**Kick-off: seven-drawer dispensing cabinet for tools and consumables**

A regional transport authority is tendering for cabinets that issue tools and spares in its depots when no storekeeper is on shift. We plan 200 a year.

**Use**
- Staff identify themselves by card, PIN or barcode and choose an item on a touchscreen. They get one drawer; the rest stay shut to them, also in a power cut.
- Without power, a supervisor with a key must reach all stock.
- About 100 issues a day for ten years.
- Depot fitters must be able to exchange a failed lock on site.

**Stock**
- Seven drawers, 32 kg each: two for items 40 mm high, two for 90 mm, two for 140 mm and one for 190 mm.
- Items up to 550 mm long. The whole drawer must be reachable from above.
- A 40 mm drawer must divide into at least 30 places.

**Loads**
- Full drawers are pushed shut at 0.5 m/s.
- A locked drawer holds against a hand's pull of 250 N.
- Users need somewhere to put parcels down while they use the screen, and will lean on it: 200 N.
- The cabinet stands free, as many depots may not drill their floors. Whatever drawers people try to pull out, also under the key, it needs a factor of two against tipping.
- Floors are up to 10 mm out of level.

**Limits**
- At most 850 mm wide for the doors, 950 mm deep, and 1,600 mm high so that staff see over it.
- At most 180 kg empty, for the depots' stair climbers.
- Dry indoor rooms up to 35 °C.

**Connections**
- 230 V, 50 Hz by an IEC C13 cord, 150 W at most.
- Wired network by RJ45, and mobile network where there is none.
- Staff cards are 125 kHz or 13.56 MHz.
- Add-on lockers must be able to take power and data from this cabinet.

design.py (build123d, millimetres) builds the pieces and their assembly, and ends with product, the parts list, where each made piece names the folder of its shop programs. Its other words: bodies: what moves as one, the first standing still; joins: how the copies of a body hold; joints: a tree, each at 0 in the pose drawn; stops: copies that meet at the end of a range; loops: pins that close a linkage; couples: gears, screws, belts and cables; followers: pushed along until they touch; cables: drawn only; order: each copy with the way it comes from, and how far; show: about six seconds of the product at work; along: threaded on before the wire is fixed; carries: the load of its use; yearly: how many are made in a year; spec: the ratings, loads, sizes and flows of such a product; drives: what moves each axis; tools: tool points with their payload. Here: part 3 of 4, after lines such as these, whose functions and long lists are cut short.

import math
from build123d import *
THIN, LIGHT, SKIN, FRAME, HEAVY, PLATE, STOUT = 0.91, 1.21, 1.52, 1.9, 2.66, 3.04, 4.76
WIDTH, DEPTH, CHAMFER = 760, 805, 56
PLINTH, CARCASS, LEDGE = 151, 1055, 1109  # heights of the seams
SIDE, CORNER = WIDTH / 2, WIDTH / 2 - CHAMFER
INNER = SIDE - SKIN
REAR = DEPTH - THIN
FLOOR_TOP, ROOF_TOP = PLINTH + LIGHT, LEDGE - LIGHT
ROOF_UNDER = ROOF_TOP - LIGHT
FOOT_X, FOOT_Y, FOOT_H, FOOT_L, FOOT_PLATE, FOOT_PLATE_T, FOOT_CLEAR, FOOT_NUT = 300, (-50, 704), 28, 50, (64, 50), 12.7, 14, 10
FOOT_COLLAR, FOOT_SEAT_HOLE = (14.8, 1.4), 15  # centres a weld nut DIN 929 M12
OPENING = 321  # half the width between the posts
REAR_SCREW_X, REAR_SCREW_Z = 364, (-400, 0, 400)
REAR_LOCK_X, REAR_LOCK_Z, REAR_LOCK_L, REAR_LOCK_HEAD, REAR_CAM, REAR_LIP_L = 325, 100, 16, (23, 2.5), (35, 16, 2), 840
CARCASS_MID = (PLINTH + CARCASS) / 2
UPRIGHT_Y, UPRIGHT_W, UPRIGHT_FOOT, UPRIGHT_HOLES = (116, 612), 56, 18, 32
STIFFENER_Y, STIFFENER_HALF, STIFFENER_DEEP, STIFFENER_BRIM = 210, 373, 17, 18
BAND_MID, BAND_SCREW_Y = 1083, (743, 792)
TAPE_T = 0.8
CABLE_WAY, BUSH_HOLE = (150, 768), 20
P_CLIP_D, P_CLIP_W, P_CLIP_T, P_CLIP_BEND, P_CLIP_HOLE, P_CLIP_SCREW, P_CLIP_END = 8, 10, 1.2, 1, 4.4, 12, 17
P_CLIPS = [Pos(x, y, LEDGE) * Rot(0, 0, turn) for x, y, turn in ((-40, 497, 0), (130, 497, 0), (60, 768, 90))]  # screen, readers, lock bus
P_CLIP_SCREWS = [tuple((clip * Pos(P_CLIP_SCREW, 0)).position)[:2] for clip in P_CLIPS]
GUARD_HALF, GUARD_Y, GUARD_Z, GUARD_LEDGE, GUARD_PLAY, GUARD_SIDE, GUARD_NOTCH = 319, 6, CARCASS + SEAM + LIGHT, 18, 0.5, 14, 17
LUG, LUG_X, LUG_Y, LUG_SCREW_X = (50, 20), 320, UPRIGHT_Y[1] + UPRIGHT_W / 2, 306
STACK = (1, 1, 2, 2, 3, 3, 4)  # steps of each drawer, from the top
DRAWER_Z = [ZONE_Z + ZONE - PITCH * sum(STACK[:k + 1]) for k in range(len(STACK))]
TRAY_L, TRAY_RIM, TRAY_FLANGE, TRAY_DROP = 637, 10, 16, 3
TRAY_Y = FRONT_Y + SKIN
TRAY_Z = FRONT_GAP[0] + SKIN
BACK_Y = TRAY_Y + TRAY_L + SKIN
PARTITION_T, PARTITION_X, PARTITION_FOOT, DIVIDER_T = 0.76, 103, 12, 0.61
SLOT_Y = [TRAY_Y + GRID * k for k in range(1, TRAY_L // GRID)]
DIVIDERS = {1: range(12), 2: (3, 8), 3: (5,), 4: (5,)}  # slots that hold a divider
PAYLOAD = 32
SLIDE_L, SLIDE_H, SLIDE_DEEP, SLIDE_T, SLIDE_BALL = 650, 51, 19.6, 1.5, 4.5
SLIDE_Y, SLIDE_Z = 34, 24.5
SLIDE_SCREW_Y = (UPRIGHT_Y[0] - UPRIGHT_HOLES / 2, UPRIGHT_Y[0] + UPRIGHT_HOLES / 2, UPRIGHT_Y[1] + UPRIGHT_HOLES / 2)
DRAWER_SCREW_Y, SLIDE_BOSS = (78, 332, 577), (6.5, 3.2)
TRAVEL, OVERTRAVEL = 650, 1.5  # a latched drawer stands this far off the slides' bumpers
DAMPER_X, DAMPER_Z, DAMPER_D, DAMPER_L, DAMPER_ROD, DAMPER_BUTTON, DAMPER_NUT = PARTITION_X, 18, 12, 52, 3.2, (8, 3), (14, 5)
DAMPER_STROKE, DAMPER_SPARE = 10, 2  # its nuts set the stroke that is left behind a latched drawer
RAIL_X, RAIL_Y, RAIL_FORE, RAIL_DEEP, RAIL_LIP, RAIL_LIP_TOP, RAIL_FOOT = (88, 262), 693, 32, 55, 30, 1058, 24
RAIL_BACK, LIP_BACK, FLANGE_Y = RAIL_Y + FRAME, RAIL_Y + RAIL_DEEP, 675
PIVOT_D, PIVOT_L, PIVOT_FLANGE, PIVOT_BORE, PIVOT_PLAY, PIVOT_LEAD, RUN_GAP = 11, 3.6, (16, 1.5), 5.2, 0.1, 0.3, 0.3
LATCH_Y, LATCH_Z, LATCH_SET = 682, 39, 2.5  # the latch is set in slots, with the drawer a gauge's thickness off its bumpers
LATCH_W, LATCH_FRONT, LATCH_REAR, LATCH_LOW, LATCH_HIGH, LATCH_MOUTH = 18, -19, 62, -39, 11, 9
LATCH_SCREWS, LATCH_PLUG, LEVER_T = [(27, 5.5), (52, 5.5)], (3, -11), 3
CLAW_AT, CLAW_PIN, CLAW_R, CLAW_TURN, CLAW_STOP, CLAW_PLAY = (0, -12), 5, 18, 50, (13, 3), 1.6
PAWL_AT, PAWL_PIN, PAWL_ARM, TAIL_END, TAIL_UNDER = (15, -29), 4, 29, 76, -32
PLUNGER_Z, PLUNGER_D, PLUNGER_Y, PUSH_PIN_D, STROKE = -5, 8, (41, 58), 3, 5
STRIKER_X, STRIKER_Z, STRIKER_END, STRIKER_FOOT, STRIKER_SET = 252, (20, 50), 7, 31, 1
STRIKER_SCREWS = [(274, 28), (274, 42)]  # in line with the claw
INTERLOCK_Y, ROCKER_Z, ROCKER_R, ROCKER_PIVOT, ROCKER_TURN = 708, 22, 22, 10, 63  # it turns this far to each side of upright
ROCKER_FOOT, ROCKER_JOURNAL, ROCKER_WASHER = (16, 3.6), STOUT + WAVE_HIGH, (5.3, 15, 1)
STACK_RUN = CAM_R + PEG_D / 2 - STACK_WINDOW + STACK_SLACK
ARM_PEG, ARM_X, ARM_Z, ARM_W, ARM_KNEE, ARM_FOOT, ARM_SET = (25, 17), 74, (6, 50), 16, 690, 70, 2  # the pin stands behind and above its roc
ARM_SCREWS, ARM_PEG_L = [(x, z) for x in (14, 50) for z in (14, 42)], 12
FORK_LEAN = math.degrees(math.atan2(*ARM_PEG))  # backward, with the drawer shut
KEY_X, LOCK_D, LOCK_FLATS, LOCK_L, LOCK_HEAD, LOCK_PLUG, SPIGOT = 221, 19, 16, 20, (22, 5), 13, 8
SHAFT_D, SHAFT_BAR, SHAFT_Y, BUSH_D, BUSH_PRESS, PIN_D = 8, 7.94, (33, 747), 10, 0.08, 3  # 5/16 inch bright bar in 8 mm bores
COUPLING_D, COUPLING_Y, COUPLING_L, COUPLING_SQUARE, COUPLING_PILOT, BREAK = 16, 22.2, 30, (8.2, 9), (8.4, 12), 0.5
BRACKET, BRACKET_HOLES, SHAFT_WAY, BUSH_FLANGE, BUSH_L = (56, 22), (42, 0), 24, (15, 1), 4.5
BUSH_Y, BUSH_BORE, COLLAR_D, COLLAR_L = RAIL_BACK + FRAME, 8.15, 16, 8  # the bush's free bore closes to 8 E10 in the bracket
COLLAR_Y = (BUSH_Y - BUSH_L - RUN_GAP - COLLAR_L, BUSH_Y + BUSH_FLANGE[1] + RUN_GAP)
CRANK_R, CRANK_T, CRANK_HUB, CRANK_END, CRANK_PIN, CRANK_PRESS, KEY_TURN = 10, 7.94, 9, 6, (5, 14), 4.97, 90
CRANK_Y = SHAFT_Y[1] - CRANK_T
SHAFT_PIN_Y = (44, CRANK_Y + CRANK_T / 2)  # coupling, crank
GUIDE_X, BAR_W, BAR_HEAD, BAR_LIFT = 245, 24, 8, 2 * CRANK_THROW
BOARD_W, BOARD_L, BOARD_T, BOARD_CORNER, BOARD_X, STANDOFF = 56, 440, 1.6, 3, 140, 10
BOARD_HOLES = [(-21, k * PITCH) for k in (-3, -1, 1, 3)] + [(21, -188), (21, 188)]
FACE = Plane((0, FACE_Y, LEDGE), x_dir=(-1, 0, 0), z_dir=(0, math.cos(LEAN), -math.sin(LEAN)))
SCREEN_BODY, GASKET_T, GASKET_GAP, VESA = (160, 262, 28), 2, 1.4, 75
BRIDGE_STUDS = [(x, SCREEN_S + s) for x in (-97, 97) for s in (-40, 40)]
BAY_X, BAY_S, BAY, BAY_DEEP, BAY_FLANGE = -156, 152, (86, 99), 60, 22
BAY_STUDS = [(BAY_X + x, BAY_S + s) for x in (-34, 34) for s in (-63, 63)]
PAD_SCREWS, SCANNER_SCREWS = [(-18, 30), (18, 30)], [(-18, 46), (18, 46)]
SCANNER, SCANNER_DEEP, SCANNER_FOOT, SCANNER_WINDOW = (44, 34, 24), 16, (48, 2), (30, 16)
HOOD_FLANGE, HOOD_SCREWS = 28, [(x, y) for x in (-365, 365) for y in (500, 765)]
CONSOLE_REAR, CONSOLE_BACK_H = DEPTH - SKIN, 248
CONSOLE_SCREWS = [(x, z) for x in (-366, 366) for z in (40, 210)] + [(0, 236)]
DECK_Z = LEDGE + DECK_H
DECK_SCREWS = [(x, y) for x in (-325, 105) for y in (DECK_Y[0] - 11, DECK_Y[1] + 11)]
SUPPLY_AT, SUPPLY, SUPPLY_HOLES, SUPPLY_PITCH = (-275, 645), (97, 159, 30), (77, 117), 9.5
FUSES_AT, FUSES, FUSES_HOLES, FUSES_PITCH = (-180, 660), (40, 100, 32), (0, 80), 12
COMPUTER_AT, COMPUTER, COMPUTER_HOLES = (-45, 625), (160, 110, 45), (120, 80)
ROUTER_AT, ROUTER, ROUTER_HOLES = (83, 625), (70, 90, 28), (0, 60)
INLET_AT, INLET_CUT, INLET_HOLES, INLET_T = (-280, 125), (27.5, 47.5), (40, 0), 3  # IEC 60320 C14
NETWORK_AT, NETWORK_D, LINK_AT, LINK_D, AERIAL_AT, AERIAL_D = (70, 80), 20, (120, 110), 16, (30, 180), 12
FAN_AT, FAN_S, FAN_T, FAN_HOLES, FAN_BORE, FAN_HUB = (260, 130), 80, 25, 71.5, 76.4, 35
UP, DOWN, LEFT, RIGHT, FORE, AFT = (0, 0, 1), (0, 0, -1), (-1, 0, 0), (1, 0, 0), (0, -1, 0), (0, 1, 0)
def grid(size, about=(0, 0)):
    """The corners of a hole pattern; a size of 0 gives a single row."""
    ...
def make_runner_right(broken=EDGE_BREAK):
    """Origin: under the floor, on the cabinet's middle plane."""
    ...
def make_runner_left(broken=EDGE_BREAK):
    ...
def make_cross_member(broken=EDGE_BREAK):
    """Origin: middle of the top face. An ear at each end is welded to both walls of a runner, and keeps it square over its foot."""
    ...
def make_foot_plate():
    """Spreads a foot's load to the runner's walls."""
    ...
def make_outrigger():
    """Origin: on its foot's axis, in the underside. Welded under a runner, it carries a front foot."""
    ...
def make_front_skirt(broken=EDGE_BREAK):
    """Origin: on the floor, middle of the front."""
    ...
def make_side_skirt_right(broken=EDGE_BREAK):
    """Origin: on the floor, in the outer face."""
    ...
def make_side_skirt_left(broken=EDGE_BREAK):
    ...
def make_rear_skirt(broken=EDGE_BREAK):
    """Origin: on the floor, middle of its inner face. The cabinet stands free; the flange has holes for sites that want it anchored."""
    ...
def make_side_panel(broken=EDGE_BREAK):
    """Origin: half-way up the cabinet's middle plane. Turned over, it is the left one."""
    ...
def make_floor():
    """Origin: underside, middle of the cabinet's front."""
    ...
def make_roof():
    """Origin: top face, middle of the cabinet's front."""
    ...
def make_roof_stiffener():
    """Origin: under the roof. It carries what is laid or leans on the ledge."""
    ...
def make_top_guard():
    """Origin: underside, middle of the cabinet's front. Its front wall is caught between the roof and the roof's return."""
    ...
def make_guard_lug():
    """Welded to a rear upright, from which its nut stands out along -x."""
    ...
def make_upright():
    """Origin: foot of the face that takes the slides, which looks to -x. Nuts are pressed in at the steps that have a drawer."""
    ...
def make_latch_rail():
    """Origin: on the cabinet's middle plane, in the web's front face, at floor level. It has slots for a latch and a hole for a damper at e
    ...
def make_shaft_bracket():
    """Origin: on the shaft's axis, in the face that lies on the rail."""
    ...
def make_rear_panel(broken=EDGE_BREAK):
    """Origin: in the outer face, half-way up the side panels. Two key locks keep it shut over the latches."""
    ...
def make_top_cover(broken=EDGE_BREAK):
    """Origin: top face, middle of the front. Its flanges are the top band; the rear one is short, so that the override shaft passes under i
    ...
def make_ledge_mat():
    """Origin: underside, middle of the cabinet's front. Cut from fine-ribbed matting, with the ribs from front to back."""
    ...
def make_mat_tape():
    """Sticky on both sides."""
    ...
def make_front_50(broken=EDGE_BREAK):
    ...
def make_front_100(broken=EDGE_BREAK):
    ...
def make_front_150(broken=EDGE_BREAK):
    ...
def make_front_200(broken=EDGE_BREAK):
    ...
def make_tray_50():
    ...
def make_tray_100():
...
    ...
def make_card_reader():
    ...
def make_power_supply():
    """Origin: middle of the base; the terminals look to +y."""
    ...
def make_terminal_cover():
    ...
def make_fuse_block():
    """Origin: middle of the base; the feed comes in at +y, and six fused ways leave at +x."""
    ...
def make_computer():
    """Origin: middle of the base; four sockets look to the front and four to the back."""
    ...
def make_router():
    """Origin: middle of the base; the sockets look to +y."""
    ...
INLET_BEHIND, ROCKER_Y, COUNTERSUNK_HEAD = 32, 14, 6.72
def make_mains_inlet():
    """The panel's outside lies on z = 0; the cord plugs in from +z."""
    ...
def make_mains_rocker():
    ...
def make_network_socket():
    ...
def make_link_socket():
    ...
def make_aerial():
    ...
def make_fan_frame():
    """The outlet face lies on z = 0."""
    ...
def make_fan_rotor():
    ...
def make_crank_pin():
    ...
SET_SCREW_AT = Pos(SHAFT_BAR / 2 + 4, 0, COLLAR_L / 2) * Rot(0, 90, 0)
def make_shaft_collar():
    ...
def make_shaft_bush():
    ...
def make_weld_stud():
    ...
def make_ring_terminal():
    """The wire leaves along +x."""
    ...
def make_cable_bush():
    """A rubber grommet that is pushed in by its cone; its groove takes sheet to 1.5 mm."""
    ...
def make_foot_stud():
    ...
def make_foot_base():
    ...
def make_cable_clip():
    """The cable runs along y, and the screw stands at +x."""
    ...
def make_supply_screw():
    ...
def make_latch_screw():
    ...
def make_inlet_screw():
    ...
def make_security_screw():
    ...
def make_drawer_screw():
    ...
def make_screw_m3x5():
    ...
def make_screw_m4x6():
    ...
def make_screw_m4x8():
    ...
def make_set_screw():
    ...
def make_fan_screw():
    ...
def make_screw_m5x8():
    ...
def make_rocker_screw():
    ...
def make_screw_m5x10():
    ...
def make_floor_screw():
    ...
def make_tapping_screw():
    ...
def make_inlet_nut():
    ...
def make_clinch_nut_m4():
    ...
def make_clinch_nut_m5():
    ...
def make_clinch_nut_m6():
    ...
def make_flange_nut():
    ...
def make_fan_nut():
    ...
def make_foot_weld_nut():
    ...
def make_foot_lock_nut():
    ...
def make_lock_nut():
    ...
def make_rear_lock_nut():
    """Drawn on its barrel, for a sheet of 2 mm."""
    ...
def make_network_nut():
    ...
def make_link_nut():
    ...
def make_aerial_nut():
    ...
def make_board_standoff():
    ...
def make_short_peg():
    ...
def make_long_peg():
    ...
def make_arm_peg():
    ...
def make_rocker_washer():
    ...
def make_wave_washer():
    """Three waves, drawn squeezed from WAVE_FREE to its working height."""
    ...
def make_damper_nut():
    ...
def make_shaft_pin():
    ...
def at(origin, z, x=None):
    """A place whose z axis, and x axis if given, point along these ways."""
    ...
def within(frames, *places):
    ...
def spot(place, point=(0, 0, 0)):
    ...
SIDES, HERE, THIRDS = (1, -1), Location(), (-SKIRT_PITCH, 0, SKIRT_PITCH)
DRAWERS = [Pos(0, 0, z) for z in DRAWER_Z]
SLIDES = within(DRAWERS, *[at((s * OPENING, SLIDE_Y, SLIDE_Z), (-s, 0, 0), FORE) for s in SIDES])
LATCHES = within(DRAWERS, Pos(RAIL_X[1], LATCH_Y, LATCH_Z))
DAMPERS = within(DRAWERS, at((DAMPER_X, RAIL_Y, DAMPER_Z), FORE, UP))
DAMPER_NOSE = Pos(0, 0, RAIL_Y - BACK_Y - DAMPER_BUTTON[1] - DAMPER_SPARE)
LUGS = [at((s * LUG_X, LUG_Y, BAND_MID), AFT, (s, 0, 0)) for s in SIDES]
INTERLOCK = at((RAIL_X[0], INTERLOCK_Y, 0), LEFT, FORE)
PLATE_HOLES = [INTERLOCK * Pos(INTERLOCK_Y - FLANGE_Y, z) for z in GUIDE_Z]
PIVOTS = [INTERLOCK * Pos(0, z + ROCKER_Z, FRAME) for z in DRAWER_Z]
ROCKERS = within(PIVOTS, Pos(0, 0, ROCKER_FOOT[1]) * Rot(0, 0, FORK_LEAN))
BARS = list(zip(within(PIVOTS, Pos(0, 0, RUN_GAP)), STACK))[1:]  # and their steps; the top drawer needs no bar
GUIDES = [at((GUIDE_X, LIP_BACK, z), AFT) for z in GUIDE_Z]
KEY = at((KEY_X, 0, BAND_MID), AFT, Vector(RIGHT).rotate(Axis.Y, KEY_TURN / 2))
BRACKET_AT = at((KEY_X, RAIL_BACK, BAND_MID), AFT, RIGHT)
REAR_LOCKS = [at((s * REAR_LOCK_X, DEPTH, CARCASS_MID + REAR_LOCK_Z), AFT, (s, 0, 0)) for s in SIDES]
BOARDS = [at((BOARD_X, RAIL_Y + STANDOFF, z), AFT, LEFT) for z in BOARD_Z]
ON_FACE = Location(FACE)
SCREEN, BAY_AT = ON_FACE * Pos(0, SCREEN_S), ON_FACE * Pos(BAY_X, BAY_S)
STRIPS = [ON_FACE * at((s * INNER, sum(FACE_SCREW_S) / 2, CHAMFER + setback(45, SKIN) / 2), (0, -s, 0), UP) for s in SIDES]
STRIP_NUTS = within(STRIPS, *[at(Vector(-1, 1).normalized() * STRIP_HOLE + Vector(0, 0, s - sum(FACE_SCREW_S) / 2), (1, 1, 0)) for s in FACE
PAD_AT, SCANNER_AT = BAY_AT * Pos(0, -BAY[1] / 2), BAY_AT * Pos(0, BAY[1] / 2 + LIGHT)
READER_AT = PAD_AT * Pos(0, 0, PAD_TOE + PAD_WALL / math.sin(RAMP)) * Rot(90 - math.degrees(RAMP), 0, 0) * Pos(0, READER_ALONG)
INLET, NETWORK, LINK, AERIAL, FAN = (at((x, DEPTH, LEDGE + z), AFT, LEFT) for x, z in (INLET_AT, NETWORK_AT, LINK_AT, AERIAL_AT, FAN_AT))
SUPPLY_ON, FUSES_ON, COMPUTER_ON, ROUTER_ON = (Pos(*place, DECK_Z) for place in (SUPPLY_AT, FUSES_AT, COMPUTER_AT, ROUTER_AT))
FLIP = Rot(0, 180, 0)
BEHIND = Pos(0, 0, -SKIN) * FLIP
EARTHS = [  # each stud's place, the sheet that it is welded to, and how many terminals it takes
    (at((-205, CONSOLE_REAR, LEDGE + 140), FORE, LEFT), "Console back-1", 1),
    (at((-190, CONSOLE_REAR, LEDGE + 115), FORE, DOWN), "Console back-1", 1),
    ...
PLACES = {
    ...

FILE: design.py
    "Upright": [Pos(s * OPENING, y, FLOOR_TOP) * Rot(0, 0, 90 - 90 * s) for s in SIDES for y in UPRIGHT_Y],
    "Roof": [Pos(0, 0, ROOF_TOP)],
    "Roof stiffener": [Pos(0, STIFFENER_Y, ROOF_UNDER)],
    "Guard lug": LUGS,
    "Guard nut": within(LUGS, Pos(LUG_SCREW_X - LUG_X, 0) * FLIP),
    "Top guard": [Pos(0, 0, GUARD_Z)],
    "Guard screw": within(LUGS, Pos(LUG_SCREW_X - LUG_X, 0, FRAME + LIGHT)),
    "Latch rail": [Pos(0, RAIL_Y, 0)],
    "Shaft bracket": [BRACKET_AT],
    "Bracket nut": [BRACKET_AT * Pos(x, y, -FRAME) * FLIP for x, y in grid(BRACKET_HOLES)],
    "Bracket screw": [BRACKET_AT * Pos(x, y, FRAME) for x, y in grid(BRACKET_HOLES)],
    "Rear panel": [Pos(0, DEPTH, CARCASS_MID)],
    "Rear panel nut": [at((s * REAR_SCREW_X, REAR - SKIN, CARCASS_MID + z), FORE) for s in SIDES for z in REAR_SCREW_Z],
    "Rear panel screw": [at((s * REAR_SCREW_X, DEPTH, CARCASS_MID + z), AFT) for s in SIDES for z in REAR_SCREW_Z],
    "Rear lock barrel": REAR_LOCKS,
    "Rear lock plug": REAR_LOCKS,
    "Rear lock nut": within(REAR_LOCKS, Pos(0, 0, 2 - THIN)),
    "Top cover": [Pos(0, 0, LEDGE)],
    "Band nut": [at((s * (INNER - LIGHT), y, BAND_MID), (-s, 0, 0)) for s in SIDES for y in BAND_SCREW_Y],
    "Band screw": [at((s * SIDE, y, BAND_MID), (s, 0, 0)) for s in SIDES for y in BAND_SCREW_Y],
    "Roof nut": [at((x, y, ROOF_UNDER), DOWN) for x, y in HOOD_SCREWS + DECK_SCREWS + P_CLIP_SCREWS],
    "Mat tape": [Pos(0, 0, LEDGE)],
    "Ledge mat": [Pos(0, 0, LEDGE + TAPE_T)],
    "Cable bush": [Pos(*CABLE_WAY, LEDGE), BAY_AT * Pos(0, -14, BAY_DEEP)],
    "Cable clip": P_CLIPS,
    "Clip screw": within(P_CLIPS, Pos(P_CLIP_SCREW, 0, 2 * P_CLIP_T + 0.2)),
    "Back nut": within(DRAWERS, *[at((x, BACK_Y - SKIN, z), FORE) for x, z in STRIKER_SCREWS + ARM_SCREWS]),
    "Striker": DRAWERS,
    "Striker screw": within(DRAWERS, *[at((x, BACK_Y + STOUT, z), AFT) for x, z in STRIKER_SCREWS]),
    "Striker bolt": within(DRAWERS, at((STRIKER_X + STOUT, LATCH_Y, LATCH_Z), RIGHT)),
    "Interlock arm": DRAWERS,
    "Arm pin": within(DRAWERS, at((ARM_X - STOUT, INTERLOCK_Y + ARM_PEG[0], ROCKER_Z + ARM_PEG[1]), RIGHT)),
    "Arm screw": within(DRAWERS, *[at((x, BACK_Y + STOUT, z), AFT) for x, z in ARM_SCREWS]),
    "Cabinet rail": SLIDES,
    "Middle rail": SLIDES,
    "Drawer rail": SLIDES,
    "Slide nut": within(SLIDES, *[Pos(SLIDE_Y - y, 0) * BEHIND for y in SLIDE_SCREW_Y]),
    "Slide screw": within(SLIDES, *[Pos(SLIDE_Y - y, 0, SLIDE_T) for y in SLIDE_SCREW_Y]),
    "Drawer screw": within(SLIDES, *[Pos(SLIDE_Y - y, 0, SLIDE_DEEP + LIGHT) for y in DRAWER_SCREW_Y]),
    "Latch case": LATCHES,
    "Latch claw": LATCHES,
    "Latch pawl": LATCHES,
    "Latch plunger": LATCHES,
    "Latch screw": within(LATCHES, *[at((-FRAME, y, z), LEFT) for y, z in LATCH_SCREWS]),
    "Pivot bush": GUIDES,
    "Pivot nut": within(GUIDES, Pos(0, 0, -FRAME) * FLIP),
    "Pivot screw": within(GUIDES, Pos(0, 0, PIVOT_L + PIVOT_FLANGE[1])),
    "Damper body": within(DAMPERS, DAMPER_NOSE),
    "Damper rod": within(DAMPERS, DAMPER_NOSE),
    "Damper nut": within(DAMPERS, HERE, Pos(0, 0, -FRAME) * FLIP),
    "Interlock plate": [INTERLOCK],
    "Plate nut": within(PLATE_HOLES, Pos(0, 0, -FRAME) * FLIP),
    "Plate screw": within(PLATE_HOLES, Pos(0, 0, FRAME)),
    "Rocker nut": within(PIVOTS, Pos(0, 0, -FRAME) * FLIP),
    "Rocker bush": within(ROCKERS, Pos(0, 0, ROCKER_JOURNAL) * FLIP),
    "Interlock rocker": ROCKERS,
    "Upper pin": within(ROCKERS, Pos(CAM_PEGS[0]) * Pos(0, 0, STOUT) * FLIP),
    "Lower pin": within(ROCKERS, Pos(CAM_PEGS[1]) * Pos(0, 0, STOUT) * FLIP),
    "Wave washer": within(ROCKERS, Pos(0, 0, STOUT)),
    "Rocker washer": within(ROCKERS, Pos(0, 0, ROCKER_JOURNAL)),
    "Rocker screw": within(ROCKERS, Pos(0, 0, ROCKER_JOURNAL + ROCKER_WASHER[2])),
    "Guide pin": [bar * Pos(x, y, PLATE) * FLIP for bar, steps in BARS for x, y in bar_pegs(steps)],
    "Lock board": BOARDS,

    "Board standoff": within(BOARDS, *[Pos(x, y, -STANDOFF) for x, y in BOARD_HOLES]),
    "Board screw": within(BOARDS, *[Pos(x, y, BOARD_T) for x, y in BOARD_HOLES]),
    "Override bar": [at((0, LIP_BACK + RUN_GAP + PLATE, 0), FORE, RIGHT)],
    "Lock barrel": [at((KEY_X, 0, BAND_MID), FORE, RIGHT)],
    "Lock plug": [at((KEY_X, 0, BAND_MID), FORE, RIGHT)],
    "Lock nut": [KEY * Pos(0, 0, 2 * LIGHT)],
    "Coupling": [KEY * Pos(0, 0, COUPLING_Y)],
    "Shaft collar": [KEY * Pos(0, 0, y) for y in COLLAR_Y],
    "Set screw": [KEY * Pos(0, 0, y) * SET_SCREW_AT for y in COLLAR_Y],
    "Override shaft": [KEY * Pos(0, 0, SHAFT_Y[0])],
    "Shaft bush": [KEY * Pos(0, 0, BUSH_Y)],
    "Shaft pin": [KEY * Pos(0, 0, y) * Rot(90, 0, 0) for y in SHAFT_PIN_Y],
    "Crank": [KEY * Pos(0, 0, CRANK_Y)],
    "Crank pin": [KEY * Pos(CRANK_R, 0, CRANK_Y)],
    "Hood": [Pos(0, 0, LEDGE)],
    "Hood screw": [Pos(x, y, LEDGE + SKIN) for x, y in HOOD_SCREWS],
    "Corner strip": STRIPS,
    "Face nut": within(STRIP_NUTS, Pos(0, 0, SKIN)),
    "Face screw": within(STRIP_NUTS, BEHIND),
    "Console face": [ON_FACE],
    "Face stud": [ON_FACE * Pos(x, s, SKIN) for x, s in BRIDGE_STUDS + BAY_STUDS],
    "Stud nut": [ON_FACE * Pos(x, s, SKIN + t) for studs, t in ((BRIDGE_STUDS, SKIN), (BAY_STUDS, LIGHT)) for x, s in studs],
    "Touchscreen": [SCREEN],
    "Screen glass": [SCREEN],
    "Screen gasket": [SCREEN * Pos(0, 0, SKIN + GASKET_GAP - GASKET_T)],
    "Screen bridge": [SCREEN * Pos(0, 0, SKIN)],
    "Screen screw": [SCREEN * Pos(x, y, 2 * SKIN + GASKET_GAP + SCREEN_BODY[2]) for x, y in grid((VESA, VESA))],
    "Reader bay": [BAY_AT],
    "Bay liner": [BAY_AT],
    "Card pad": [PAD_AT],
    "Pad screw": [PAD_AT * at((x, -LIGHT, z), FORE) for x, z in PAD_SCREWS],
    "Card reader": [READER_AT],
    "Scanner": [SCANNER_AT],
    "Scanner window": [SCANNER_AT],
    "Scanner screw": [SCANNER_AT * at((x, SCANNER_FOOT[1], z), AFT) for x, z in SCANNER_SCREWS],
    "Electronics tray": [Pos(0, 0, LEDGE)],
    "Tray screw": [Pos(x, y, LEDGE + LIGHT) for x, y in DECK_SCREWS],
    "Power supply": [SUPPLY_ON],
    "Terminal cover": [SUPPLY_ON],
    "Supply screw": [at((x, y, DECK_Z - LIGHT), DOWN) for x, y in SUPPLY_SCREWS],
    "Fuse block": [FUSES_ON],
    "Computer": [COMPUTER_ON],
    "Router": [ROUTER_ON],
    "Unit screw": [at((x, y, DECK_Z - LIGHT), DOWN) for x, y in UNIT_SCREWS],
    "Console back": [Pos(0, DEPTH, LEDGE)],
    "Console nut": [at((x, CONSOLE_REAR - SKIN, LEDGE + z), FORE) for x, z in CONSOLE_SCREWS],
    "Console screw": [at((x, DEPTH, LEDGE + z), AFT) for x, z in CONSOLE_SCREWS],
    "Mains inlet": [INLET],
    "Mains rocker": [INLET * Pos(0, ROCKER_Y, INLET_T)],
    "Inlet screw": [INLET * Pos(x, y, INLET_T) for x, y in grid(INLET_HOLES)],
    "Inlet nut": [INLET * Pos(x, y) * BEHIND for x, y in grid(INLET_HOLES)],
    "Network socket": [NETWORK],
    "Network nut": [NETWORK * BEHIND],
    "Link socket": [LINK],
    "Link nut": [LINK * BEHIND],
    "Aerial": [AERIAL],
    "Aerial nut": [AERIAL * BEHIND],
    "Fan frame": [FAN * BEHIND],
    "Fan rotor": [FAN * BEHIND],
    "Fan screw": [FAN * Pos(x, y) for x, y in grid((FAN_HOLES, FAN_HOLES))],
    "Fan nut": [FAN * Pos(x, y, -4) * BEHIND for x, y in grid((FAN_HOLES, FAN_HOLES))],
    "Earth stud": [place for place, _, _ in EARTHS],
    "Earth terminal": [place * Pos(0, 0, 1 + 0.8 * k) * Rot(0, 0, 180 * k) for place, _, count in EARTHS for k in range(count)],
    "Earth nut": [place * Pos(0, 0, 1 + 0.8 * count) for place, _, count in EARTHS],
}
for steps in sorted(set(STACK)):
    alike, size = [place for place, n in zip(DRAWERS, STACK) if n == steps], 50 * steps
    PLACES |= {f"{piece} {size}": alike for piece in ("Front", "Tray", "Back")}
    PLACES[f"Interlock bar {size}"] = [bar for bar, n in BARS if n == steps]
    PLACES[f"Partition {size}"] = within(alike, *[Pos(s * PARTITION_X, TRAY_Y + TRAY_L / 2, TRAY_Z + LIGHT) * Rot(0, 0, 90 - 90 * s) for s in SIDES])
    PLACES[f"Divider {size}"] = within(alike, *[at((0, SLOT_Y[k] + DIVIDER_T / 2, TRAY_Z + LIGHT), FORE, RIGHT) for k in DIVIDERS[steps]])


def placed(name, piece):
    return [place * piece for place in PLACES[name]]


if __name__ == "__main__":
    m4x6, m4x8, m5x10, m3x5, secure, tapping = make_screw_m4x6(), make_screw_m4x8(), make_screw_m5x10(), make_screw_m3x5(), make_security_screw(), make_tapping_screw()
    clinch_m4, clinch_m5, clinch_m6, stud, flange_nut = make_clinch_nut_m4(), make_clinch_nut_m5(), make_clinch_nut_m6(), make_weld_stud(), make_flange_nut()
    m5x8, short_peg, long_peg = make_screw_m5x8(), make_short_peg(), make_long_peg()
    assembly = Compound(children=[
        *placed("Runner right", make_runner_right()),  # Runner right
        *placed("Runner left", make_runner_left()),  # Runner left
        *placed("Cross member", make_cross_member()),  # Cross member
        *placed("Outrigger", make_outrigger()),  # Outrigger
        *placed("Foot plate", make_foot_plate()),  # Foot plate
        *placed("Foot weld nut", make_foot_weld_nut()),  # Foot weld nut
        *placed("Foot lock nut", make_foot_lock_nut()),  # Foot lock nut
        *placed("Foot stud", make_foot_stud()),  # Foot stud
        *placed("Foot base", make_foot_base()),  # Foot base
        *placed("Front skirt", make_front_skirt()),  # Front skirt
        *placed("Side skirt right", make_side_skirt_right()),  # Side skirt right
        *placed("Side skirt left", make_side_skirt_left()),  # Side skirt left
        *placed("Rear skirt", make_rear_skirt()),  # Rear skirt
        *placed("Skirt nut", clinch_m4),  # Skirt nut
        *placed("Skirt screw", m4x8),  # Skirt screw
        *placed("Floor", make_floor()),  # Floor
        *placed("Floor nut", clinch_m6),  # Floor nut
        *placed("Floor screw", make_floor_screw()),  # Floor screw
        *placed("Side panel", make_side_panel()),  # Side panel
        *placed("Upright", make_upright()),  # Upright
        *placed("Roof", make_roof()),  # Roof
        *placed("Roof stiffener", make_roof_stiffener()),  # Roof stiffener
        *placed("Guard lug", make_guard_lug()),  # Guard lug
        *placed("Guard nut", clinch_m4),  # Guard nut
        *placed("Top guard", make_top_guard()),  # Top guard
        *placed("Guard screw", m4x8),  # Guard screw
        *placed("Latch rail", make_latch_rail()),  # Latch rail
        *placed("Shaft bracket", make_shaft_bracket()),  # Shaft bracket
        *placed("Bracket nut", clinch_m4),  # Bracket nut
        *placed("Bracket screw", m4x8),  # Bracket screw
        *placed("Rear panel", make_rear_panel()),  # Rear panel
        *placed("Rear panel nut", clinch_m4),  # Rear panel nut
        *placed("Rear panel screw", secure),  # Rear panel screw
        *placed("Rear lock barrel", make_rear_lock_barrel()),  # Rear lock barrel
        *placed("Rear lock plug", make_rear_lock_plug()),  # Rear lock plug
        *placed("Rear lock nut", make_rear_lock_nut()),  # Rear lock nut
        *placed("Top cover", make_top_cover()),  # Top cover
        *placed("Band nut", clinch_m4),  # Band nut
        *placed("Band screw", secure),  # Band screw
        *placed("Roof nut", clinch_m4),  # Roof nut
        *placed("Mat tape", make_mat_tape()),  # Mat tape
        *placed("Ledge mat", make_ledge_mat()),  # Ledge mat
        *placed("Cable bush", make_cable_bush()),  # Cable bush
        *placed("Cable clip", make_cable_clip()),  # Cable clip
        *placed("Clip screw", m4x8),  # Clip screw
        *placed("Back nut", clinch_m5),  # Back nut
        *placed("Striker", make_striker()),  # Striker
        *placed("Striker screw", m5x10),  # Striker screw
        *placed("Striker bolt", make_striker_bolt()),  # Striker bolt
        *placed("Interlock arm", make_interlock_arm()),  # Interlock arm
        *placed("Arm pin", make_arm_peg()),  # Arm pin
        *placed("Arm screw", m5x10),  # Arm screw
        *placed("Cabinet rail", make_cabinet_rail()),  # Cabinet rail
        *placed("Middle rail", make_middle_rail()),  # Middle rail
        *placed("Drawer rail", make_drawer_rail()),  # Drawer rail
        *placed("Slide nut", clinch_m4),  # Slide nut
        *placed("Slide screw", m4x6),  # Slide screw
        *placed("Drawer screw", make_drawer_screw()),  # Drawer screw
        *placed("Latch case", make_latch_case()),  # Latch case
        *placed("Latch claw", make_latch_claw()),  # Latch claw
        *placed("Latch pawl", make_latch_pawl()),  # Latch pawl
        *placed("Latch plunger", make_latch_plunger()),  # Latch plunger
        *placed("Latch screw", make_latch_screw()),  # Latch screw
        *placed("Pivot bush", make_pivot_bush()),  # Pivot bush
        *placed("Pivot nut", clinch_m5),  # Pivot nut
        *placed("Pivot screw", m5x10),  # Pivot screw
        *placed("Damper body", make_damper_body()),  # Damper body
        *placed("Damper rod", make_damper_rod()),  # Damper rod
        *placed("Damper nut", make_damper_nut()),  # Damper nut
        *placed("Interlock plate", make_interlock_plate()),  # Interlock plate
        *placed("Plate nut", clinch_m5),  # Plate nut
        *placed("Plate screw", m5x8),  # Plate screw
        *placed("Rocker nut", clinch_m5),  # Rocker nut
        *placed("Rocker bush", make_rocker_bush()),  # Rocker bush
        *placed("Interlock rocker", make_interlock_rocker()),  # Interlock rocker
        *placed("Upper pin", long_peg),  # Upper pin
        *placed("Lower pin", short_peg),  # Lower pin
        *placed("Wave washer", make_wave_washer()),  # Wave washer
        *placed("Rocker washer", make_rocker_washer()),  # Rocker washer
        *placed("Rocker screw", make_rocker_screw()),  # Rocker screw
        *placed("Guide pin", short_peg),  # Guide pin
        *placed("Interlock bar 50", make_interlock_bar_50()),  # Interlock bar 50
        *placed("Interlock bar 100", make_interlock_bar_100()),  # Interlock bar 100
        *placed("Interlock bar 150", make_interlock_bar_150()),  # Interlock bar 150
        *placed("Interlock bar 200", make_interlock_bar_200()),  # Interlock bar 200
        *placed("Lock board", make_lock_board()),  # Lock board
        *placed("Board standoff", make_board_standoff()),  # Board standoff
        *placed("Board screw", m3x5),  # Board screw
        *placed("Override bar", make_override_bar()),  # Override bar
        *placed("Lock barrel", make_lock_barrel()),  # Lock barrel
        *placed("Lock plug", make_lock_plug()),  # Lock plug
        *placed("Lock nut", make_lock_nut()),  # Lock nut
        *placed("Coupling", make_coupling()),  # Coupling
        *placed("Shaft collar", make_shaft_collar()),  # Shaft collar
        *placed("Set screw", make_set_screw()),  # Set screw
        *placed("Override shaft", make_override_shaft()),  # Override shaft
        *placed("Shaft bush", make_shaft_bush()),  # Shaft bush
        *placed("Shaft pin", make_shaft_pin()),  # Shaft pin
        *placed("Crank", make_crank()),  # Crank
        *placed("Crank pin", make_crank_pin()),  # Crank pin
        *placed("Hood", make_hood()),  # Hood
        *placed("Hood screw", m4x8),  # Hood screw
        *placed("Corner strip", make_corner_strip()),  # Corner strip
        *placed("Face nut", clinch_m4),  # Face nut
        *placed("Face screw", secure),  # Face screw
        *placed("Console face", make_console_face()),  # Console face
        *placed("Face stud", stud),  # Face stud
        *placed("Stud nut", flange_nut),  # Stud nut
        *placed("Touchscreen", make_touchscreen()),  # Touchscreen
        *placed("Screen glass", make_screen_glass()),  # Screen glass
        *placed("Screen gasket", make_screen_gasket()),  # Screen gasket
        *placed("Screen bridge", make_screen_bridge()),  # Screen bridge
        *placed("Screen screw", m4x8),  # Screen screw
        *placed("Reader bay", make_reader_bay()),  # Reader bay
        *placed("Bay liner", make_bay_liner()),  # Bay liner
        *placed("Card pad", make_card_pad()),  # Card pad
        *placed("Pad screw", tapping),  # Pad screw
        *placed("Card reader", make_card_reader()),  # Card reader
        *placed("Scanner", make_scanner()),  # Scanner
        *placed("Scanner window", make_scanner_window()),  # Scanner window
        *placed("Scanner screw", tapping),  # Scanner screw
        *placed("Electronics tray", make_electronics_tray()),  # Electronics tray
        *placed("Tray screw", m4x8),  # Tray screw
        *placed("Power supply", make_power_supply()),  # Power supply
        *placed("Terminal cover", make_terminal_cover()),  # Terminal cover
        *placed("Supply screw", make_supply_screw()),  # Supply screw
        *placed("Fuse block", make_fuse_block()),  # Fuse block
        *placed("Computer", make_computer()),  # Computer
        *placed("Router", make_router()),  # Router
        *placed("Unit screw", m3x5),  # Unit screw
        *placed("Console back", make_console_back()),  # Console back
        *placed("Console nut", clinch_m4),  # Console nut
        *placed("Console screw", secure),  # Console screw
        *placed("Mains inlet", make_mains_inlet()),  # Mains inlet
        *placed("Mains rocker", make_mains_rocker()),  # Mains rocker
        *placed("Inlet screw", make_inlet_screw()),  # Inlet screw
        *placed("Inlet nut", make_inlet_nut()),  # Inlet nut
        *placed("Network socket", make_network_socket()),  # Network socket
        *placed("Network nut", make_network_nut()),  # Network nut
        *placed("Link socket", make_link_socket()),  # Link socket
        *placed("Link nut", make_link_nut()),  # Link nut
        *placed("Aerial", make_aerial()),  # Aerial
        *placed("Aerial nut", make_aerial_nut()),  # Aerial nut
        *placed("Fan frame", make_fan_frame()),  # Fan frame
        *placed("Fan rotor", make_fan_rotor()),  # Fan rotor
        *placed("Fan screw", make_fan_screw()),  # Fan screw
        *placed("Fan nut", make_fan_nut()),  # Fan nut
        *placed("Earth stud", stud),  # Earth stud
        *placed("Earth terminal", make_ring_terminal()),  # Earth terminal
        *placed("Earth nut", flange_nut),  # Earth nut
        *placed("Front 50", make_front_50()),  # Front 50
        *placed("Tray 50", make_tray_50()),  # Tray 50
        *placed("Back 50", make_back_50()),  # Back 50
        *placed("Partition 50", make_partition_50()),  # Partition 50
        *placed("Divider 50", make_divider_50()),  # Divider 50
        *placed("Front 100", make_front_100()),  # Front 100
        *placed("Tray 100", make_tray_100()),  # Tray 100
        *placed("Back 100", make_back_100()),  # Back 100
        *placed("Partition 100", make_partition_100()),  # Partition 100
        *placed("Divider 100", make_divider_100()),  # Divider 100
        *placed("Front 150", make_front_150()),  # Front 150
        *placed("Tray 150", make_tray_150()),  # Tray 150
        *placed("Back 150", make_back_150()),  # Back 150
        *placed("Partition 150", make_partition_150()),  # Partition 150
        *placed("Divider 150", make_divider_150()),  # Divider 150
        *placed("Front 200", make_front_200()),  # Front 200
        *placed("Tray 200", make_tray_200()),  # Tray 200
        *placed("Back 200", make_back_200()),  # Back 200
        *placed("Partition 200", make_partition_200()),  # Partition 200
        *placed("Divider 200", make_divider_200()),  # Divider 200
    ])


# Copies, by name

def every(*names):
    return [f"{name}-{k + 1}" for name in names for k in range(len(PLACES[name]))]


def share(k, parts, *names):
    """The copies that fall to the k-th of so many like sub-assemblies."""
    return [copy for name in names for each in [len(PLACES[name]) // parts] for copy in every(name)[k * each:(k + 1) * each]]


def of_drawer(k, *names):
    return share(STACK[:k].count(STACK[k]), STACK.count(STACK[k]), *[f"{name} {50 * STACK[k]}" for name in names])


def of_latch(k, *names):
    return [f"{name}-{k + 1}" for name in names]


def place_of(copy):
    name, number = copy.rsplit("-", 1)
    return PLACES[name][int(number) - 1]


def numbers(vector):
    return [round(v, 4) + 0 for v in vector]


def way(place, direction=UP):
    return numbers(spot(place, direction) - place.position)


def put(copies, side=None, travel=None, **more):
    return {"put": copies, **({"from": numbers(side), "travel": travel} if side else {}), **more}


def fit(copies, travel=20, side=UP):
    """The steps for copies that each go in along an axis of their own."""
    ways = [way(place_of(copy), side) for copy in copies]
    return [put([copy for copy, w in zip(copies, ways) if w == one], one, travel) for k, one in enumerate(ways) if one not in ways[:k]]


def group(name, *steps):
    return {"group": name, "steps": list(steps)}


def wire(d, colour, *corners):
    """A cable laid in straight runs, with round bends."""
    points = [Vector(c) for c in corners]
    runs = [b - a for a, b in zip(points, points[1:])]
    through = [(points[0], runs[0])]
    for corner, before, after in zip(points[1:], runs, runs[1:]):
        reach = min(4.5 * d, 0.48 * before.length, 0.48 * after.length)
        through += [(corner - before.normalized() * reach, before), (corner + after.normalized() * reach, after)]
    through.append((points[-1], runs[-1]))
    return {"d": d, "finish": f"{colour} plastic", "through": [["frame", numbers(p), numbers(w.normalized())] for p, w in through]}


def made(name, material, finish):
    return {name: {"folder": name.lower().replace(" ", "_"), "material": material, "finish": finish}}


def standard(size, *names, **more):
    return {name: {"bought": size, **more} for name in names}


def unit(name, bought, material, finish, grams, *threads, **more):
    return {name: {"bought": bought, "material": material, "finish": finish, "grams": grams, **({"threads": list(threads)} if threads else {}), **more}}


def thread(male, d, pitch, start, end):
    return {"male": male, "d": d, "pitch": pitch, "from": list(start), "to": list(end)}


def tapped_base(holes, deep=5, d=3, pitch=0.5):
    return [thread(False, d, pitch, (x, y, 0), (x, y, deep)) for x, y in grid(holes)]


GREY, BLUE, ZINC, BLACK = "#3d4243 paint", "#3349e0 paint", "zinc steel", "black plastic"
SHEET, STEEL, GALVANISED = "steel DC01", "mild steel S235", "galvanised steel DX51D"
SIZES = [50 * steps for steps in sorted(set(STACK))]
MADE = {
    (SHEET, GREY): ["Side skirt right", "Side skirt left", "Floor", "Side panel", "Upright", "Roof", "Roof stiffener", "Guard lug", "Rear panel", "Top cover",
                    "Hood", "Corner strip", "Console face", "Console back", "Reader bay"] + [f"{piece} {size}" for piece in ("Front", "Tray", "Back", "Partition") for size in SIZES],
    (SHEET, BLUE): ["Front skirt"],
    (SHEET, ZINC): ["Shaft bracket", "Screen bridge"],
    (STEEL, GREY): ["Runner right", "Runner left", "Cross member", "Outrigger", "Foot plate", "Rear skirt", "Latch rail"],
    (STEEL, ZINC): ["Striker", "Interlock arm", "Interlock plate", "Interlock rocker", "Override bar", "Override shaft", "Crank"] + [f"Interlock bar {size}" for size in SIZES],
    (GALVANISED, ZINC): ["Electronics tray", "Top guard"] + [f"Divider {size}" for size in SIZES],
    ("free-cutting steel 11SMnPb30", ZINC): ["Coupling"],
    ("brass C360", "brass"): ["Pivot bush", "Rocker bush"],
    ("rubber NBR", BLACK): ["Ledge mat"],
    ("PETG", "white plastic"): ["Card pad"],
    ("PETG", "#3d4243 plastic"): ["Bay liner"],
    ("foam", "black foam"): ["Screen gasket", "Mat tape"],
    ("FR4", "green plastic"): ["Lock board"],
}
SLIDE = "heavy ball-bearing drawer slide 51 x 19 x 650, full extension, non-disconnect, 90 kg"
LATCH = "electric rotary latch 81 x 50 x 18, solenoid 24 V 20 W, holds 1 kN, frees under 50 N, with 3 mm overtravel, kick-out, lock status switch and release lever"
DAMPER = "miniature shock absorber M12 x 1, stroke 10, 9 J, self-compensating, return spring 4 to 9 N, with positive stop and two nuts"
REAR_LOCK = "cam lock 19 x 16, cam 35, 2 keys, keyed alike"
LOCK = "cam lock 19 x 20 with 8 mm square spigot, quarter turn"
FOOT = "levelling foot M12 x 50, base 60, 500 kg"
MONITOR = "open-frame touchscreen monitor 10.6 inch, 24 V 10 W, VESA 75"
IMAGER = "barcode scanner module, field 64 x 64 degrees, USB 5 V 1.5 W"
MAINS = "IEC appliance inlet with switch and fuse, C14, 10 A, screwed"
PSU = "switched-mode power supply 230 V to 24 V, 150 W, 6.5 A, enclosed"
BLOWER = "axial fan 80 x 80 x 25, 24 V, 64 m3/h"
RJ45 = "RJ45 panel feed-through coupler, M20"
GX16 = "circular panel socket M16, 4 pins, 5 A"
PUCK = "LTE and Wi-Fi puck aerial, M12 stud"
SCREEN_BACK = SKIN + GASKET_GAP + SCREEN_BODY[2]
BOUGHT = {
    **standard("ISO7380 M4x8", "Skirt screw", "Hood screw", "Screen screw", "Tray screw", "Clip screw", "Bracket screw", "Guard screw", finish=ZINC),
    **standard("ISO7380 M4x6", "Slide screw", finish=ZINC),  # with thread lock
    **standard("ISO7380 M4x12", "Fan screw", finish=ZINC),  # with thread lock
    **standard("ISO7380 M5x8", "Plate screw", finish=ZINC),  # with thread lock
    **standard("ISO7380 M5x16", "Rocker screw", finish=ZINC),  # with thread lock
    **standard("ISO7380 M5x10", "Pivot screw", "Striker screw", "Arm screw", finish=ZINC),  # with thread lock
    **standard("ISO10642 M3x8", "Inlet screw", finish=ZINC),
    **standard("ISO7045 M3x3", "Supply screw"),  # a longer one could touch live parts
    **standard("ISO7045 M3x5", "Board screw", "Unit screw"),
    **standard("TAPPING 2.9x9.5", "Pad screw", "Scanner screw"),
    **standard("CLINCH M3", "Inlet nut"),
    **standard("CLINCH M4", "Skirt nut", "Rear panel nut", "Band nut", "Roof nut", "Slide nut", "Bracket nut", "Guard nut", "Face nut", "Console nut"),
    **standard("CLINCH M5", "Pivot nut", "Back nut", "Plate nut", "Rocker nut"),
    **standard("CLINCH M6", "Floor nut"),
    **standard("STANDOFF M3x10", "Board standoff"),
    **standard("STANDOFF M4x8", "Lower pin", "Guide pin"),
    **standard("STANDOFF M4x10", "Upper pin"),
    **standard("STANDOFF M4x12", "Arm pin"),
    **standard("ISO4026 M4x4", "Set screw"),  # with thread lock
    **standard("ISO4032 M4", "Fan nut"),
    **standard("ISO4035 M12", "Foot lock nut"),
    **standard("ISO2338 5x14", "Crank pin"),
    **{name: entry for screw_name in ("Rear panel screw", "Band screw", "Face screw", "Console screw") for name, entry in
       unit(screw_name, "pin-hex security button screw M4 x 8, zinc plated", ZINC, ZINC, 1.2, thread(True, 4, 0.7, (0, 0, 0), (0, 0, -8))).items()},
    **unit("Drawer screw", "pin-hex security button screw M4 x 6, zinc plated", ZINC, ZINC, 1, thread(True, 4, 0.7, (0, 0, 0), (0, 0, -6))),  # with thread lock
    **unit("Floor screw", "ultra-low-head hexagon socket screw M6 x 10, head 10 x 1.5, steel, zinc plated", ZINC, ZINC, 2.7, thread(True, 6, 1, (0, 0, 0), (0, 0, -10))),  # with thread lock
    **unit("Latch screw", "hex flange bolt M5 x 10, class 8.8, zinc plated, DIN 6921", "steel, class 8.8", ZINC, 4.2, thread(True, 5, 0.8, (0, 0, -1.6), (0, 0, -10))),  # with thread lock
    **unit("Foot weld nut", "hexagon weld nut DIN 929 M12, plain steel", STEEL, GREY, 16, thread(False, 12, 1.75, (0, 0, -FOOT_COLLAR[1]), (0, 0, FOOT_NUT))),
    **unit("Foot stud", FOOT, ZINC, ZINC, 71.1, thread(True, 12, 1.75, (0, 0, 0), (0, 0, FOOT_L))),
    **unit("Foot base", FOOT, "pa6", BLACK, 15.3),
    **unit("Cable bush", "rubber push-in grommet for a 20 mm hole, bore 14, 1.5 mm panel", "rubber", "black rubber", 1.8, flexible=True),
    **unit("Cable clip", "nylon P-clip 8 mm, 10 wide, M4, black", "pa6", BLACK, 0.75, flexible=True),
    **unit("Cabinet rail", SLIDE, ZINC, ZINC, 620),
    **unit("Middle rail", SLIDE, ZINC, ZINC, 560),
    **unit("Drawer rail", SLIDE, ZINC, ZINC, 380, *[thread(False, 4, 0.7, (SLIDE_Y - y, 0, SLIDE_DEEP), (SLIDE_Y - y, 0, SLIDE_DEEP - SLIDE_BOSS[1])) for y in DRAWER_SCREW_Y]),
    **unit("Latch case", LATCH, ZINC, ZINC, 190, *[thread(False, 5, 0.8, (0, y, z), (LATCH_W, y, z)) for y, z in LATCH_SCREWS]),
    **unit("Latch claw", LATCH, "hardened steel", ZINC, 9),
    **unit("Latch pawl", LATCH, "hardened steel", ZINC, 13),
    **unit("Latch plunger", LATCH, "nickel-plated steel", "nickel", 7),
    **unit("Striker bolt", "striker bolt for a rotary latch, 6 x 22 with M6 stud, hardened", "hardened steel", ZINC, 6.8, thread(True, 6, 1, (0, 0, 0), (0, 0, -6))),  # with thread lock
    **unit("Damper body", DAMPER, "steel", "blackened steel", 30, thread(True, DAMPER_D, 1, (0, 0, -DAMPER_L), (0, 0, 0))),
    **unit("Damper rod", DAMPER, "hardened steel", "hardened steel", 3),
    **unit("Damper nut", DAMPER, "steel", "blackened steel", 2.2, thread(False, DAMPER_D, 1, (0, 0, 0), (0, 0, DAMPER_NUT[1]))),
    **unit("Wave washer", "wave spring washer 10 x 16 x 0.2, for 10 mm shaft, 30 N", "spring steel", "bright steel", 0.187, flexible=True),
    **unit("Rocker washer", "large or penny washer ISO7093 M5, 15 x 1, zinc steel", "mild steel", ZINC, 1.21),
    **unit("Shaft collar", "shaft collar 8 x 16 x 8, DIN 705 A, tapped M4", ZINC, ZINC, 9, thread(False, 4, 0.7, (COLLAR_D / 2, 0, COLLAR_L / 2), (SHAFT_D / 2, 0, COLLAR_L / 2))),
    **unit("Rear lock barrel", REAR_LOCK, "zinc die-cast", "chrome", 17.6, thread(True, LOCK_D, 1, (0, 0, 0), (0, 0, -REAR_LOCK_L))),
    **unit("Rear lock plug", REAR_LOCK, "zinc die-cast", "chrome", 22.5),
    **unit("Rear lock nut", REAR_LOCK, ZINC, ZINC, 3.2, thread(False, LOCK_D, 1, (0, 0, -2), (0, 0, -5))),
    **unit("Lock barrel", LOCK, "zinc die-cast", "chrome", 24, thread(True, LOCK_D, 1, (0, 0, 0), (0, 0, -LOCK_L))),
    **unit("Lock plug", LOCK, "zinc die-cast", "chrome", 21),
    **unit("Lock nut", LOCK, ZINC, ZINC, 3.2, thread(False, LOCK_D, 1, (0, 0, 0), (0, 0, 3))),
    **unit("Shaft bush", "flanged plain bush 8 x 10 x 5.5, flange 15, plastic, bore E10 once pressed in", "pa6", BLACK, 0.4),
    **unit("Shaft pin", "slotted spring pin ISO 8752 3 x 16, heavy duty, 6.32 kN", "spring steel", "blackened steel", 0.55, flexible=True),
    **{name: entry for stud in ("Face stud", "Earth stud") for name, entry in
       unit(stud, "weld stud M4 x 10, ISO 13918 PT, steel 4.8, copper plated", STEEL, "copper plated steel", 0.88, thread(True, 4, 0.7, (0, 0, 1), (0, 0, 10))).items()},
    **{name: entry for nut in ("Stud nut", "Earth nut") for name, entry in
       unit(nut, "serrated flange nut M4, class 8, zinc plated", ZINC, ZINC, 1.46, thread(False, 4, 0.7, (0, 0, 0), (0, 0, 4.6))).items()},
    **unit("Earth terminal", "insulated ring terminal M4, 2.5 mm2", "copper", "tin", 0.9),
    **unit("Touchscreen", MONITOR, "steel", "black paint", 950, *[thread(False, 4, 0.7, (x, y, SCREEN_BACK), (x, y, SCREEN_BACK - 9)) for x, y in grid((VESA, VESA))]),
    **unit("Screen glass", MONITOR, "glass", "#1673b5 plastic", 230),
    **unit("Scanner", IMAGER, "ABS", BLACK, 45),
    **unit("Scanner window", IMAGER, "glass", "clear", 1.2),

    **unit("Card reader", "RFID card reader module 125 kHz and 13.56 MHz, USB 5 V 0.6 W", "ABS", BLACK, 12),
    **unit("Power supply", PSU, "aluminium", "aluminium", 480, *tapped_base(SUPPLY_HOLES, 2)),
    **unit("Terminal cover", PSU, "pc", "clear", 2),
    **unit("Fuse block", "blade fuse block, 6 ways with 0 V bar, 32 V, fuses 3 A", "pa6", BLACK, 110, *tapped_base(FUSES_HOLES)),
    **unit("Computer", "fanless industrial computer 24 V 25 W, LAN, USB, HDMI, 2 x RS-485", "aluminium", "black anodised aluminium", 850, *tapped_base(COMPUTER_HOLES)),
    **unit("Router", "LTE, Wi-Fi and LAN router 24 V 5 W", "aluminium", "aluminium", 140, *tapped_base(ROUTER_HOLES)),
    **unit("Mains inlet", MAINS, "pa6", BLACK, 28),
    **unit("Mains rocker", MAINS, "pc", "red plastic", 1.5),
    **unit("Network socket", RJ45, "pa6", BLACK, 14, thread(True, NETWORK_D, 1.5, (0, 0, 0), (0, 0, -30))),
    **unit("Network nut", RJ45, "pa6", BLACK, 1, thread(False, NETWORK_D, 1.5, (0, 0, 0), (0, 0, 4))),
    **unit("Link socket", GX16, "zinc die-cast", "nickel", 9, thread(True, LINK_D, 1, (0, 0, 0), (0, 0, -14))),
    **unit("Link nut", GX16, "brass", "nickel", 1.4, thread(False, LINK_D, 1, (0, 0, 0), (0, 0, 2))),
    **unit("Aerial", PUCK, "ABS", BLACK, 45, thread(True, AERIAL_D, 1, (0, 0, 0), (0, 0, -14))),
    **unit("Aerial nut", PUCK, "brass", "nickel", 3.5, thread(False, AERIAL_D, 1, (0, 0, 0), (0, 0, 3))),
    **unit("Fan frame", BLOWER, "pbt", BLACK, 43.5),
    **unit("Fan rotor", BLOWER, "pbt", BLACK, 30),
}

# What is joined. Sheet is spot welded where it laps and stitch welded where it butts; studs are welded by capacitor discharge.
COUNT = len(STACK)
FLOOR_NUTS, SKIRT_NUTS = every("Floor nut"), every("Skirt nut")
STACKED = every(*[f"Interlock bar {size}" for size in SIZES])  # from the top down
LUGGED = dict(zip(every("Upright")[1::2], every("Guard lug")))  # the rear uprights
CLINCHED = {  # what is pressed into each sheet
    "Runner right-1": FLOOR_NUTS[:3] + SKIRT_NUTS[6:9],
    "Runner left-1": FLOOR_NUTS[3:6] + SKIRT_NUTS[9:],
    "Cross member-1": FLOOR_NUTS[6:7] + SKIRT_NUTS[:3],
    "Cross member-2": FLOOR_NUTS[7:] + SKIRT_NUTS[3:6],
    "Roof-1": every("Band nut", "Roof nut"),
    "Latch rail-1": every("Board standoff", "Pivot nut", "Bracket nut", "Plate nut"),
    "Interlock plate-1": every("Rocker nut"),
    "Console back-1": every("Inlet nut"),
    "Hood-1": every("Console nut"),
    **{panel: share(k, 2, "Rear panel nut") for k, panel in enumerate(every("Side panel"))},
    **{strip: share(k, 2, "Face nut") for k, strip in enumerate(every("Corner strip"))},
    **{lug: share(k, 2, "Guard nut") for k, lug in enumerate(every("Guard lug"))},
    **{bar: share(k, len(BARS), "Guide pin") for k, bar in enumerate(STACKED)},
    **{rocker: of_latch(k, "Upper pin", "Lower pin") for k, rocker in enumerate(every("Interlock rocker"))},
    **{arm: of_latch(k, "Arm pin") for k, arm in enumerate(every("Interlock arm"))},
    **{of_drawer(k, "Back")[0]: share(k, COUNT, "Back nut") for k in range(COUNT)},
    **{upright: [nut for nut in every("Slide nut") if math.dist(*[numbers(place_of(copy).position)[:2] for copy in (nut, upright)]) < UPRIGHT_W] for upright in every("Upright")},
}
JOINS = [[nut, sheet, "press"] for sheet, nuts in CLINCHED.items() for nut in nuts]
JOINS += [[runner, member, "weld"] for runner in every("Runner right", "Runner left") for member in every("Cross member")]
JOINS += [[plate, runner, "weld"] for k, runner in enumerate(every("Runner right", "Runner left")) for plate in share(k, 2, "Outrigger", "Foot plate")]
JOINS += [[nut, plate, "weld"] for k in range(2) for nut, plate in zip(share(k, 2, "Foot weld nut"), share(k, 2, "Outrigger", "Foot plate"))]
JOINS += [[panel, other, "weld"] for k, panel in enumerate(every("Side panel")) for other in ["Floor-1", "Roof-1"] + share(k, 2, "Upright")]
JOINS += [[post, pan, "weld"] for post in every("Latch rail", "Upright") for pan in every("Floor", "Roof")] + [["Roof stiffener-1", "Roof-1", "weld"]]
JOINS += [[lug, upright, "weld"] for upright, lug in LUGGED.items()]
JOINS += [["Shaft bush-1", "Shaft bracket-1", "press"], ["Crank pin-1", "Crank-1", "press"]]
JOINS += [[pin, "Override shaft-1", "press"] for pin in every("Shaft pin")]
JOINS += [["Ledge mat-1", "Mat tape-1", "glue"], ["Mat tape-1", "Top cover-1", "glue"], ["Screen gasket-1", "Touchscreen-1", "glue"]]
JOINS += [["Card reader-1", "Card pad-1", "glue"]]  # by the adhesive pad that it is sold with
JOINS += [["Cable bush-1", "Top cover-1", "snap"], ["Cable bush-2", "Reader bay-1", "snap"]]
JOINS += [[strip, "Hood-1", "weld"] for strip in every("Corner strip")] + [[stud, "Console face-1", "weld"] for stud in every("Face stud")]
JOINS += [[stud, sheet, "weld"] for stud, (_, sheet, _) in zip(every("Earth stud"), EARTHS)]
for k in range(COUNT):
    tray, = of_drawer(k, "Tray")
    JOINS += [[part, tray, "weld"] for part in of_drawer(k, "Front", "Back", "Partition")] + [[divider, tray, "rests"] for divider in of_drawer(k, "Divider")]
    JOINS += [[partition, end, "weld"] for partition in of_drawer(k, "Partition") for end in of_drawer(k, "Front", "Back")]

# What moves
BODIES = {"frame": ["Floor-1"], "key": ["Lock plug-1"], "override shaft": every("Coupling", "Shaft collar", "Set screw", "Override shaft", "Shaft pin", "Crank", "Crank pin"),
          "override bar": ["Override bar-1"], "fan": ["Fan rotor-1"], "main switch": ["Mains rocker-1"]}
JOINTS = [
    {"name": "key", "type": "hinge", "on": "frame", "moves": "key", "at": numbers(KEY.position), "axis": FORE, "range": [0, KEY_TURN], "holds_by": "hand"},
    {"name": "override shaft", "type": "hinge", "on": "frame", "moves": "override shaft", "at": numbers(BRACKET_AT.position), "axis": FORE, "range": [0, KEY_TURN]},
    {"name": "override bar", "type": "slide", "on": "frame", "moves": "override bar", "at": numbers(GUIDES[1].position), "axis": UP, "range": [0, round(BAR_LIFT, 2)]},
    {"name": "fan", "type": "hinge", "on": "frame", "moves": "fan", "at": numbers(FAN.position), "axis": AFT},
    {"name": "main switch", "type": "hinge", "on": "frame", "moves": "main switch", "at": numbers(spot(INLET, (0, ROCKER_Y, INLET_T))), "axis": UP, "range": [-9, 9],
     "holds_by": ["Mains inlet-1", "Mains rocker-1"]},
]
FOLLOWERS, STOPS, DRIVES, TOOLS, SHOW = [], [], [], [], []
AJAR, CLEAR = 45, 60  # a drawer has set the interlock, and then left its rocker
for k, lock in enumerate(REAR_LOCKS, 1):
    cam = f"rear lock {k}"
    BODIES[cam] = [f"Rear lock plug-{k}"]
    JOINTS.append({"name": cam, "type": "hinge", "on": "frame", "moves": cam, "at": numbers(lock.position), "axis": AFT, "range": [0, KEY_TURN],
                   "holds_by": [f"Rear lock barrel-{k}", f"Rear lock plug-{k}"]})
for k, pivot in enumerate(ROCKERS):
    rocker, (copy,), ends = f"rocker {k + 1}", of_latch(k, "Interlock rocker"), [round(FORK_LEAN + side * ROCKER_TURN, 1) for side in (-1, 1)]
    BODIES[rocker] = [copy, *CLINCHED[copy]]
    JOINTS.append({"name": rocker, "type": "hinge", "on": "frame", "moves": rocker, "at": numbers(pivot.position), "axis": RIGHT, "range": ends, "holds_by": of_latch(k, "Wave washer") + [copy]})
    FOLLOWERS.append({"joint": rocker, "between": [copy, *of_latch(k, "Arm pin")], "pushed": True})
    STOPS += [{"joint": rocker, "at": end, "between": of_latch(k, "Upper pin") + ["Interlock plate-1"]} for end in ends]
for k, copy in reversed(list(enumerate(STACKED, 1))):  # a bar rides on its own rocker's upper pin, or on the bar below
    bar, (lower, upper) = f"interlock {k + 1}", CLINCHED[copy]
    BODIES[bar] = [copy, lower, upper]
    JOINTS.append({"name": bar, "type": "slide", "on": "frame", "moves": bar, "at": numbers(place_of(lower).position), "axis": UP, "range": [0, round(STACK_RUN, 2)]})
    FOLLOWERS.append({"joint": bar, "between": [copy, *of_latch(k, "Upper pin"), *STACKED[k:k + 1]], "toward": -1})
    STOPS += [{"joint": bar, "at": end, "between": [pin, "Interlock plate-1"]} for end, pin in ((0, upper), (round(STACK_RUN, 2), lower))]
for k, latch in enumerate(LATCHES):
    drawer, slides, plunger, pawl, claw, damper = (f"{name} {k + 1}" for name in ("drawer", "slides", "solenoid", "pawl", "claw", "damper"))
    here = lambda y, z: numbers(spot(latch, (LATCH_W / 2, y, z)))
    BODIES |= {
        drawer: of_drawer(k, "Front", "Tray", "Back", "Partition", "Divider")
        + share(k, COUNT, "Back nut", "Striker", "Striker screw", "Striker bolt", "Interlock arm", "Arm pin", "Arm screw", "Drawer rail", "Drawer screw"),
        slides: share(k, COUNT, "Middle rail"),
        plunger: of_latch(k, "Latch plunger"),
        pawl: of_latch(k, "Latch pawl"),
        claw: of_latch(k, "Latch claw"),
        damper: of_latch(k, "Damper rod"),
    }
    slide = {"type": "slide", "at": numbers(SLIDES[2 * k].position), "axis": FORE, "range": [-SLIDE_END, TRAVEL / 2], "after": {plunger: STROKE}}  # the key frees it too
    JOINTS += [  # a drawer runs out on its two middle rails, and then drags them along
        {**slide, "name": slides, "on": "frame", "moves": slides},
        {**slide, "name": drawer, "on": slides, "moves": drawer},
        {"name": plunger, "type": "slide", "on": "frame", "moves": plunger, "at": here(PLUNGER_Y[0], PLUNGER_Z), "axis": FORE, "range": [0, STROKE]},
        {"name": claw, "type": "hinge", "on": "frame", "moves": claw, "at": here(*CLAW_AT), "axis": RIGHT, "range": [-8, CLAW_TURN]},
        {"name": pawl, "type": "hinge", "on": "frame", "moves": pawl, "at": here(*PAWL_AT), "axis": RIGHT, "range": [0, 18]},
        {"name": damper, "type": "slide", "on": "frame", "moves": damper, "at": numbers(DAMPERS[k].position), "axis": FORE, "range": [-DAMPER_SPARE, DAMPER_STROKE - DAMPER_SPARE]},
    ]
    FOLLOWERS += [
        {"joint": claw, "between": of_latch(k, "Latch claw", "Striker bolt"), "pushed": True},
        {"joint": pawl, "between": of_latch(k, "Latch pawl", "Latch plunger", "Latch claw") + ["Override bar-1"], "toward": -1},
        {"joint": damper, "between": of_latch(k, "Damper rod") + of_drawer(k, "Back"), "toward": 1},
    ]
    STOPS += [{"joint": plunger, "at": 0, "between": of_latch(k, "Latch plunger", "Latch case")},
              {"joint": claw, "at": CLAW_TURN, "between": of_latch(k, "Latch claw", "Latch case")}]
    STOPS += [{"joint": damper, "at": end, "between": of_latch(k, "Damper rod", "Damper body")} for end in (-DAMPER_SPARE, DAMPER_STROKE - DAMPER_SPARE)]
    DRIVES.append({"joint": plunger, "by": of_latch(k, "Latch case", "Latch plunger"), "rated": 12, "peak": 24, "speed": 100, "brake": False})
    TOOLS.append({"on": of_drawer(k, "Tray")[0], "at": [0, TRAY_Y + TRAY_L / 2, DRAWER_Z[k] + TRAY_Z + LIGHT], "payload_kg": PAYLOAD})
    SHOW += [{"move": move, "seconds": seconds, "steady": True} for move, seconds in (
        ({plunger: STROKE}, 0.1), ({drawer: AJAR}, 0.5), ({drawer: CLEAR}, 0.2), ({drawer: TRAVEL / 2, slides: TRAVEL / 2}, 0.3), ({plunger: 0}, 0.1),
        ({drawer: CLEAR, slides: 0}, 0.3), ({drawer: AJAR}, 0.2), ({drawer: 0}, 0.5))]
SHOW += [{"move": {"key": KEY_TURN}, "seconds": 0.5}, {"move": {"key": 0}, "seconds": 0.5}]

# Order of assembly

def with_nuts(sheet):
    """The first steps of a group: a sheet, and what is pressed into it or welded on as a stud."""
    return [put([sheet]), *fit(CLINCHED.get(sheet, []) + [stud for stud, (_, host, _) in zip(every("Earth stud"), EARTHS) if host == sheet])]


def earthing(sheet):
    """The terminals and nuts on a sheet's earth studs, in turn."""
    terminals = iter(every("Earth terminal"))
    stacks = [(host, [next(terminals) for _ in range(count)] + [nut]) for (_, host, count), nut in zip(EARTHS, every("Earth nut"))]
    return [copy for host, stack in stacks if host == sheet for copy in stack]


def earthed(sheet):
    return [step for copy in earthing(sheet) for step in fit([copy])]


INWARD = FACE.z_dir
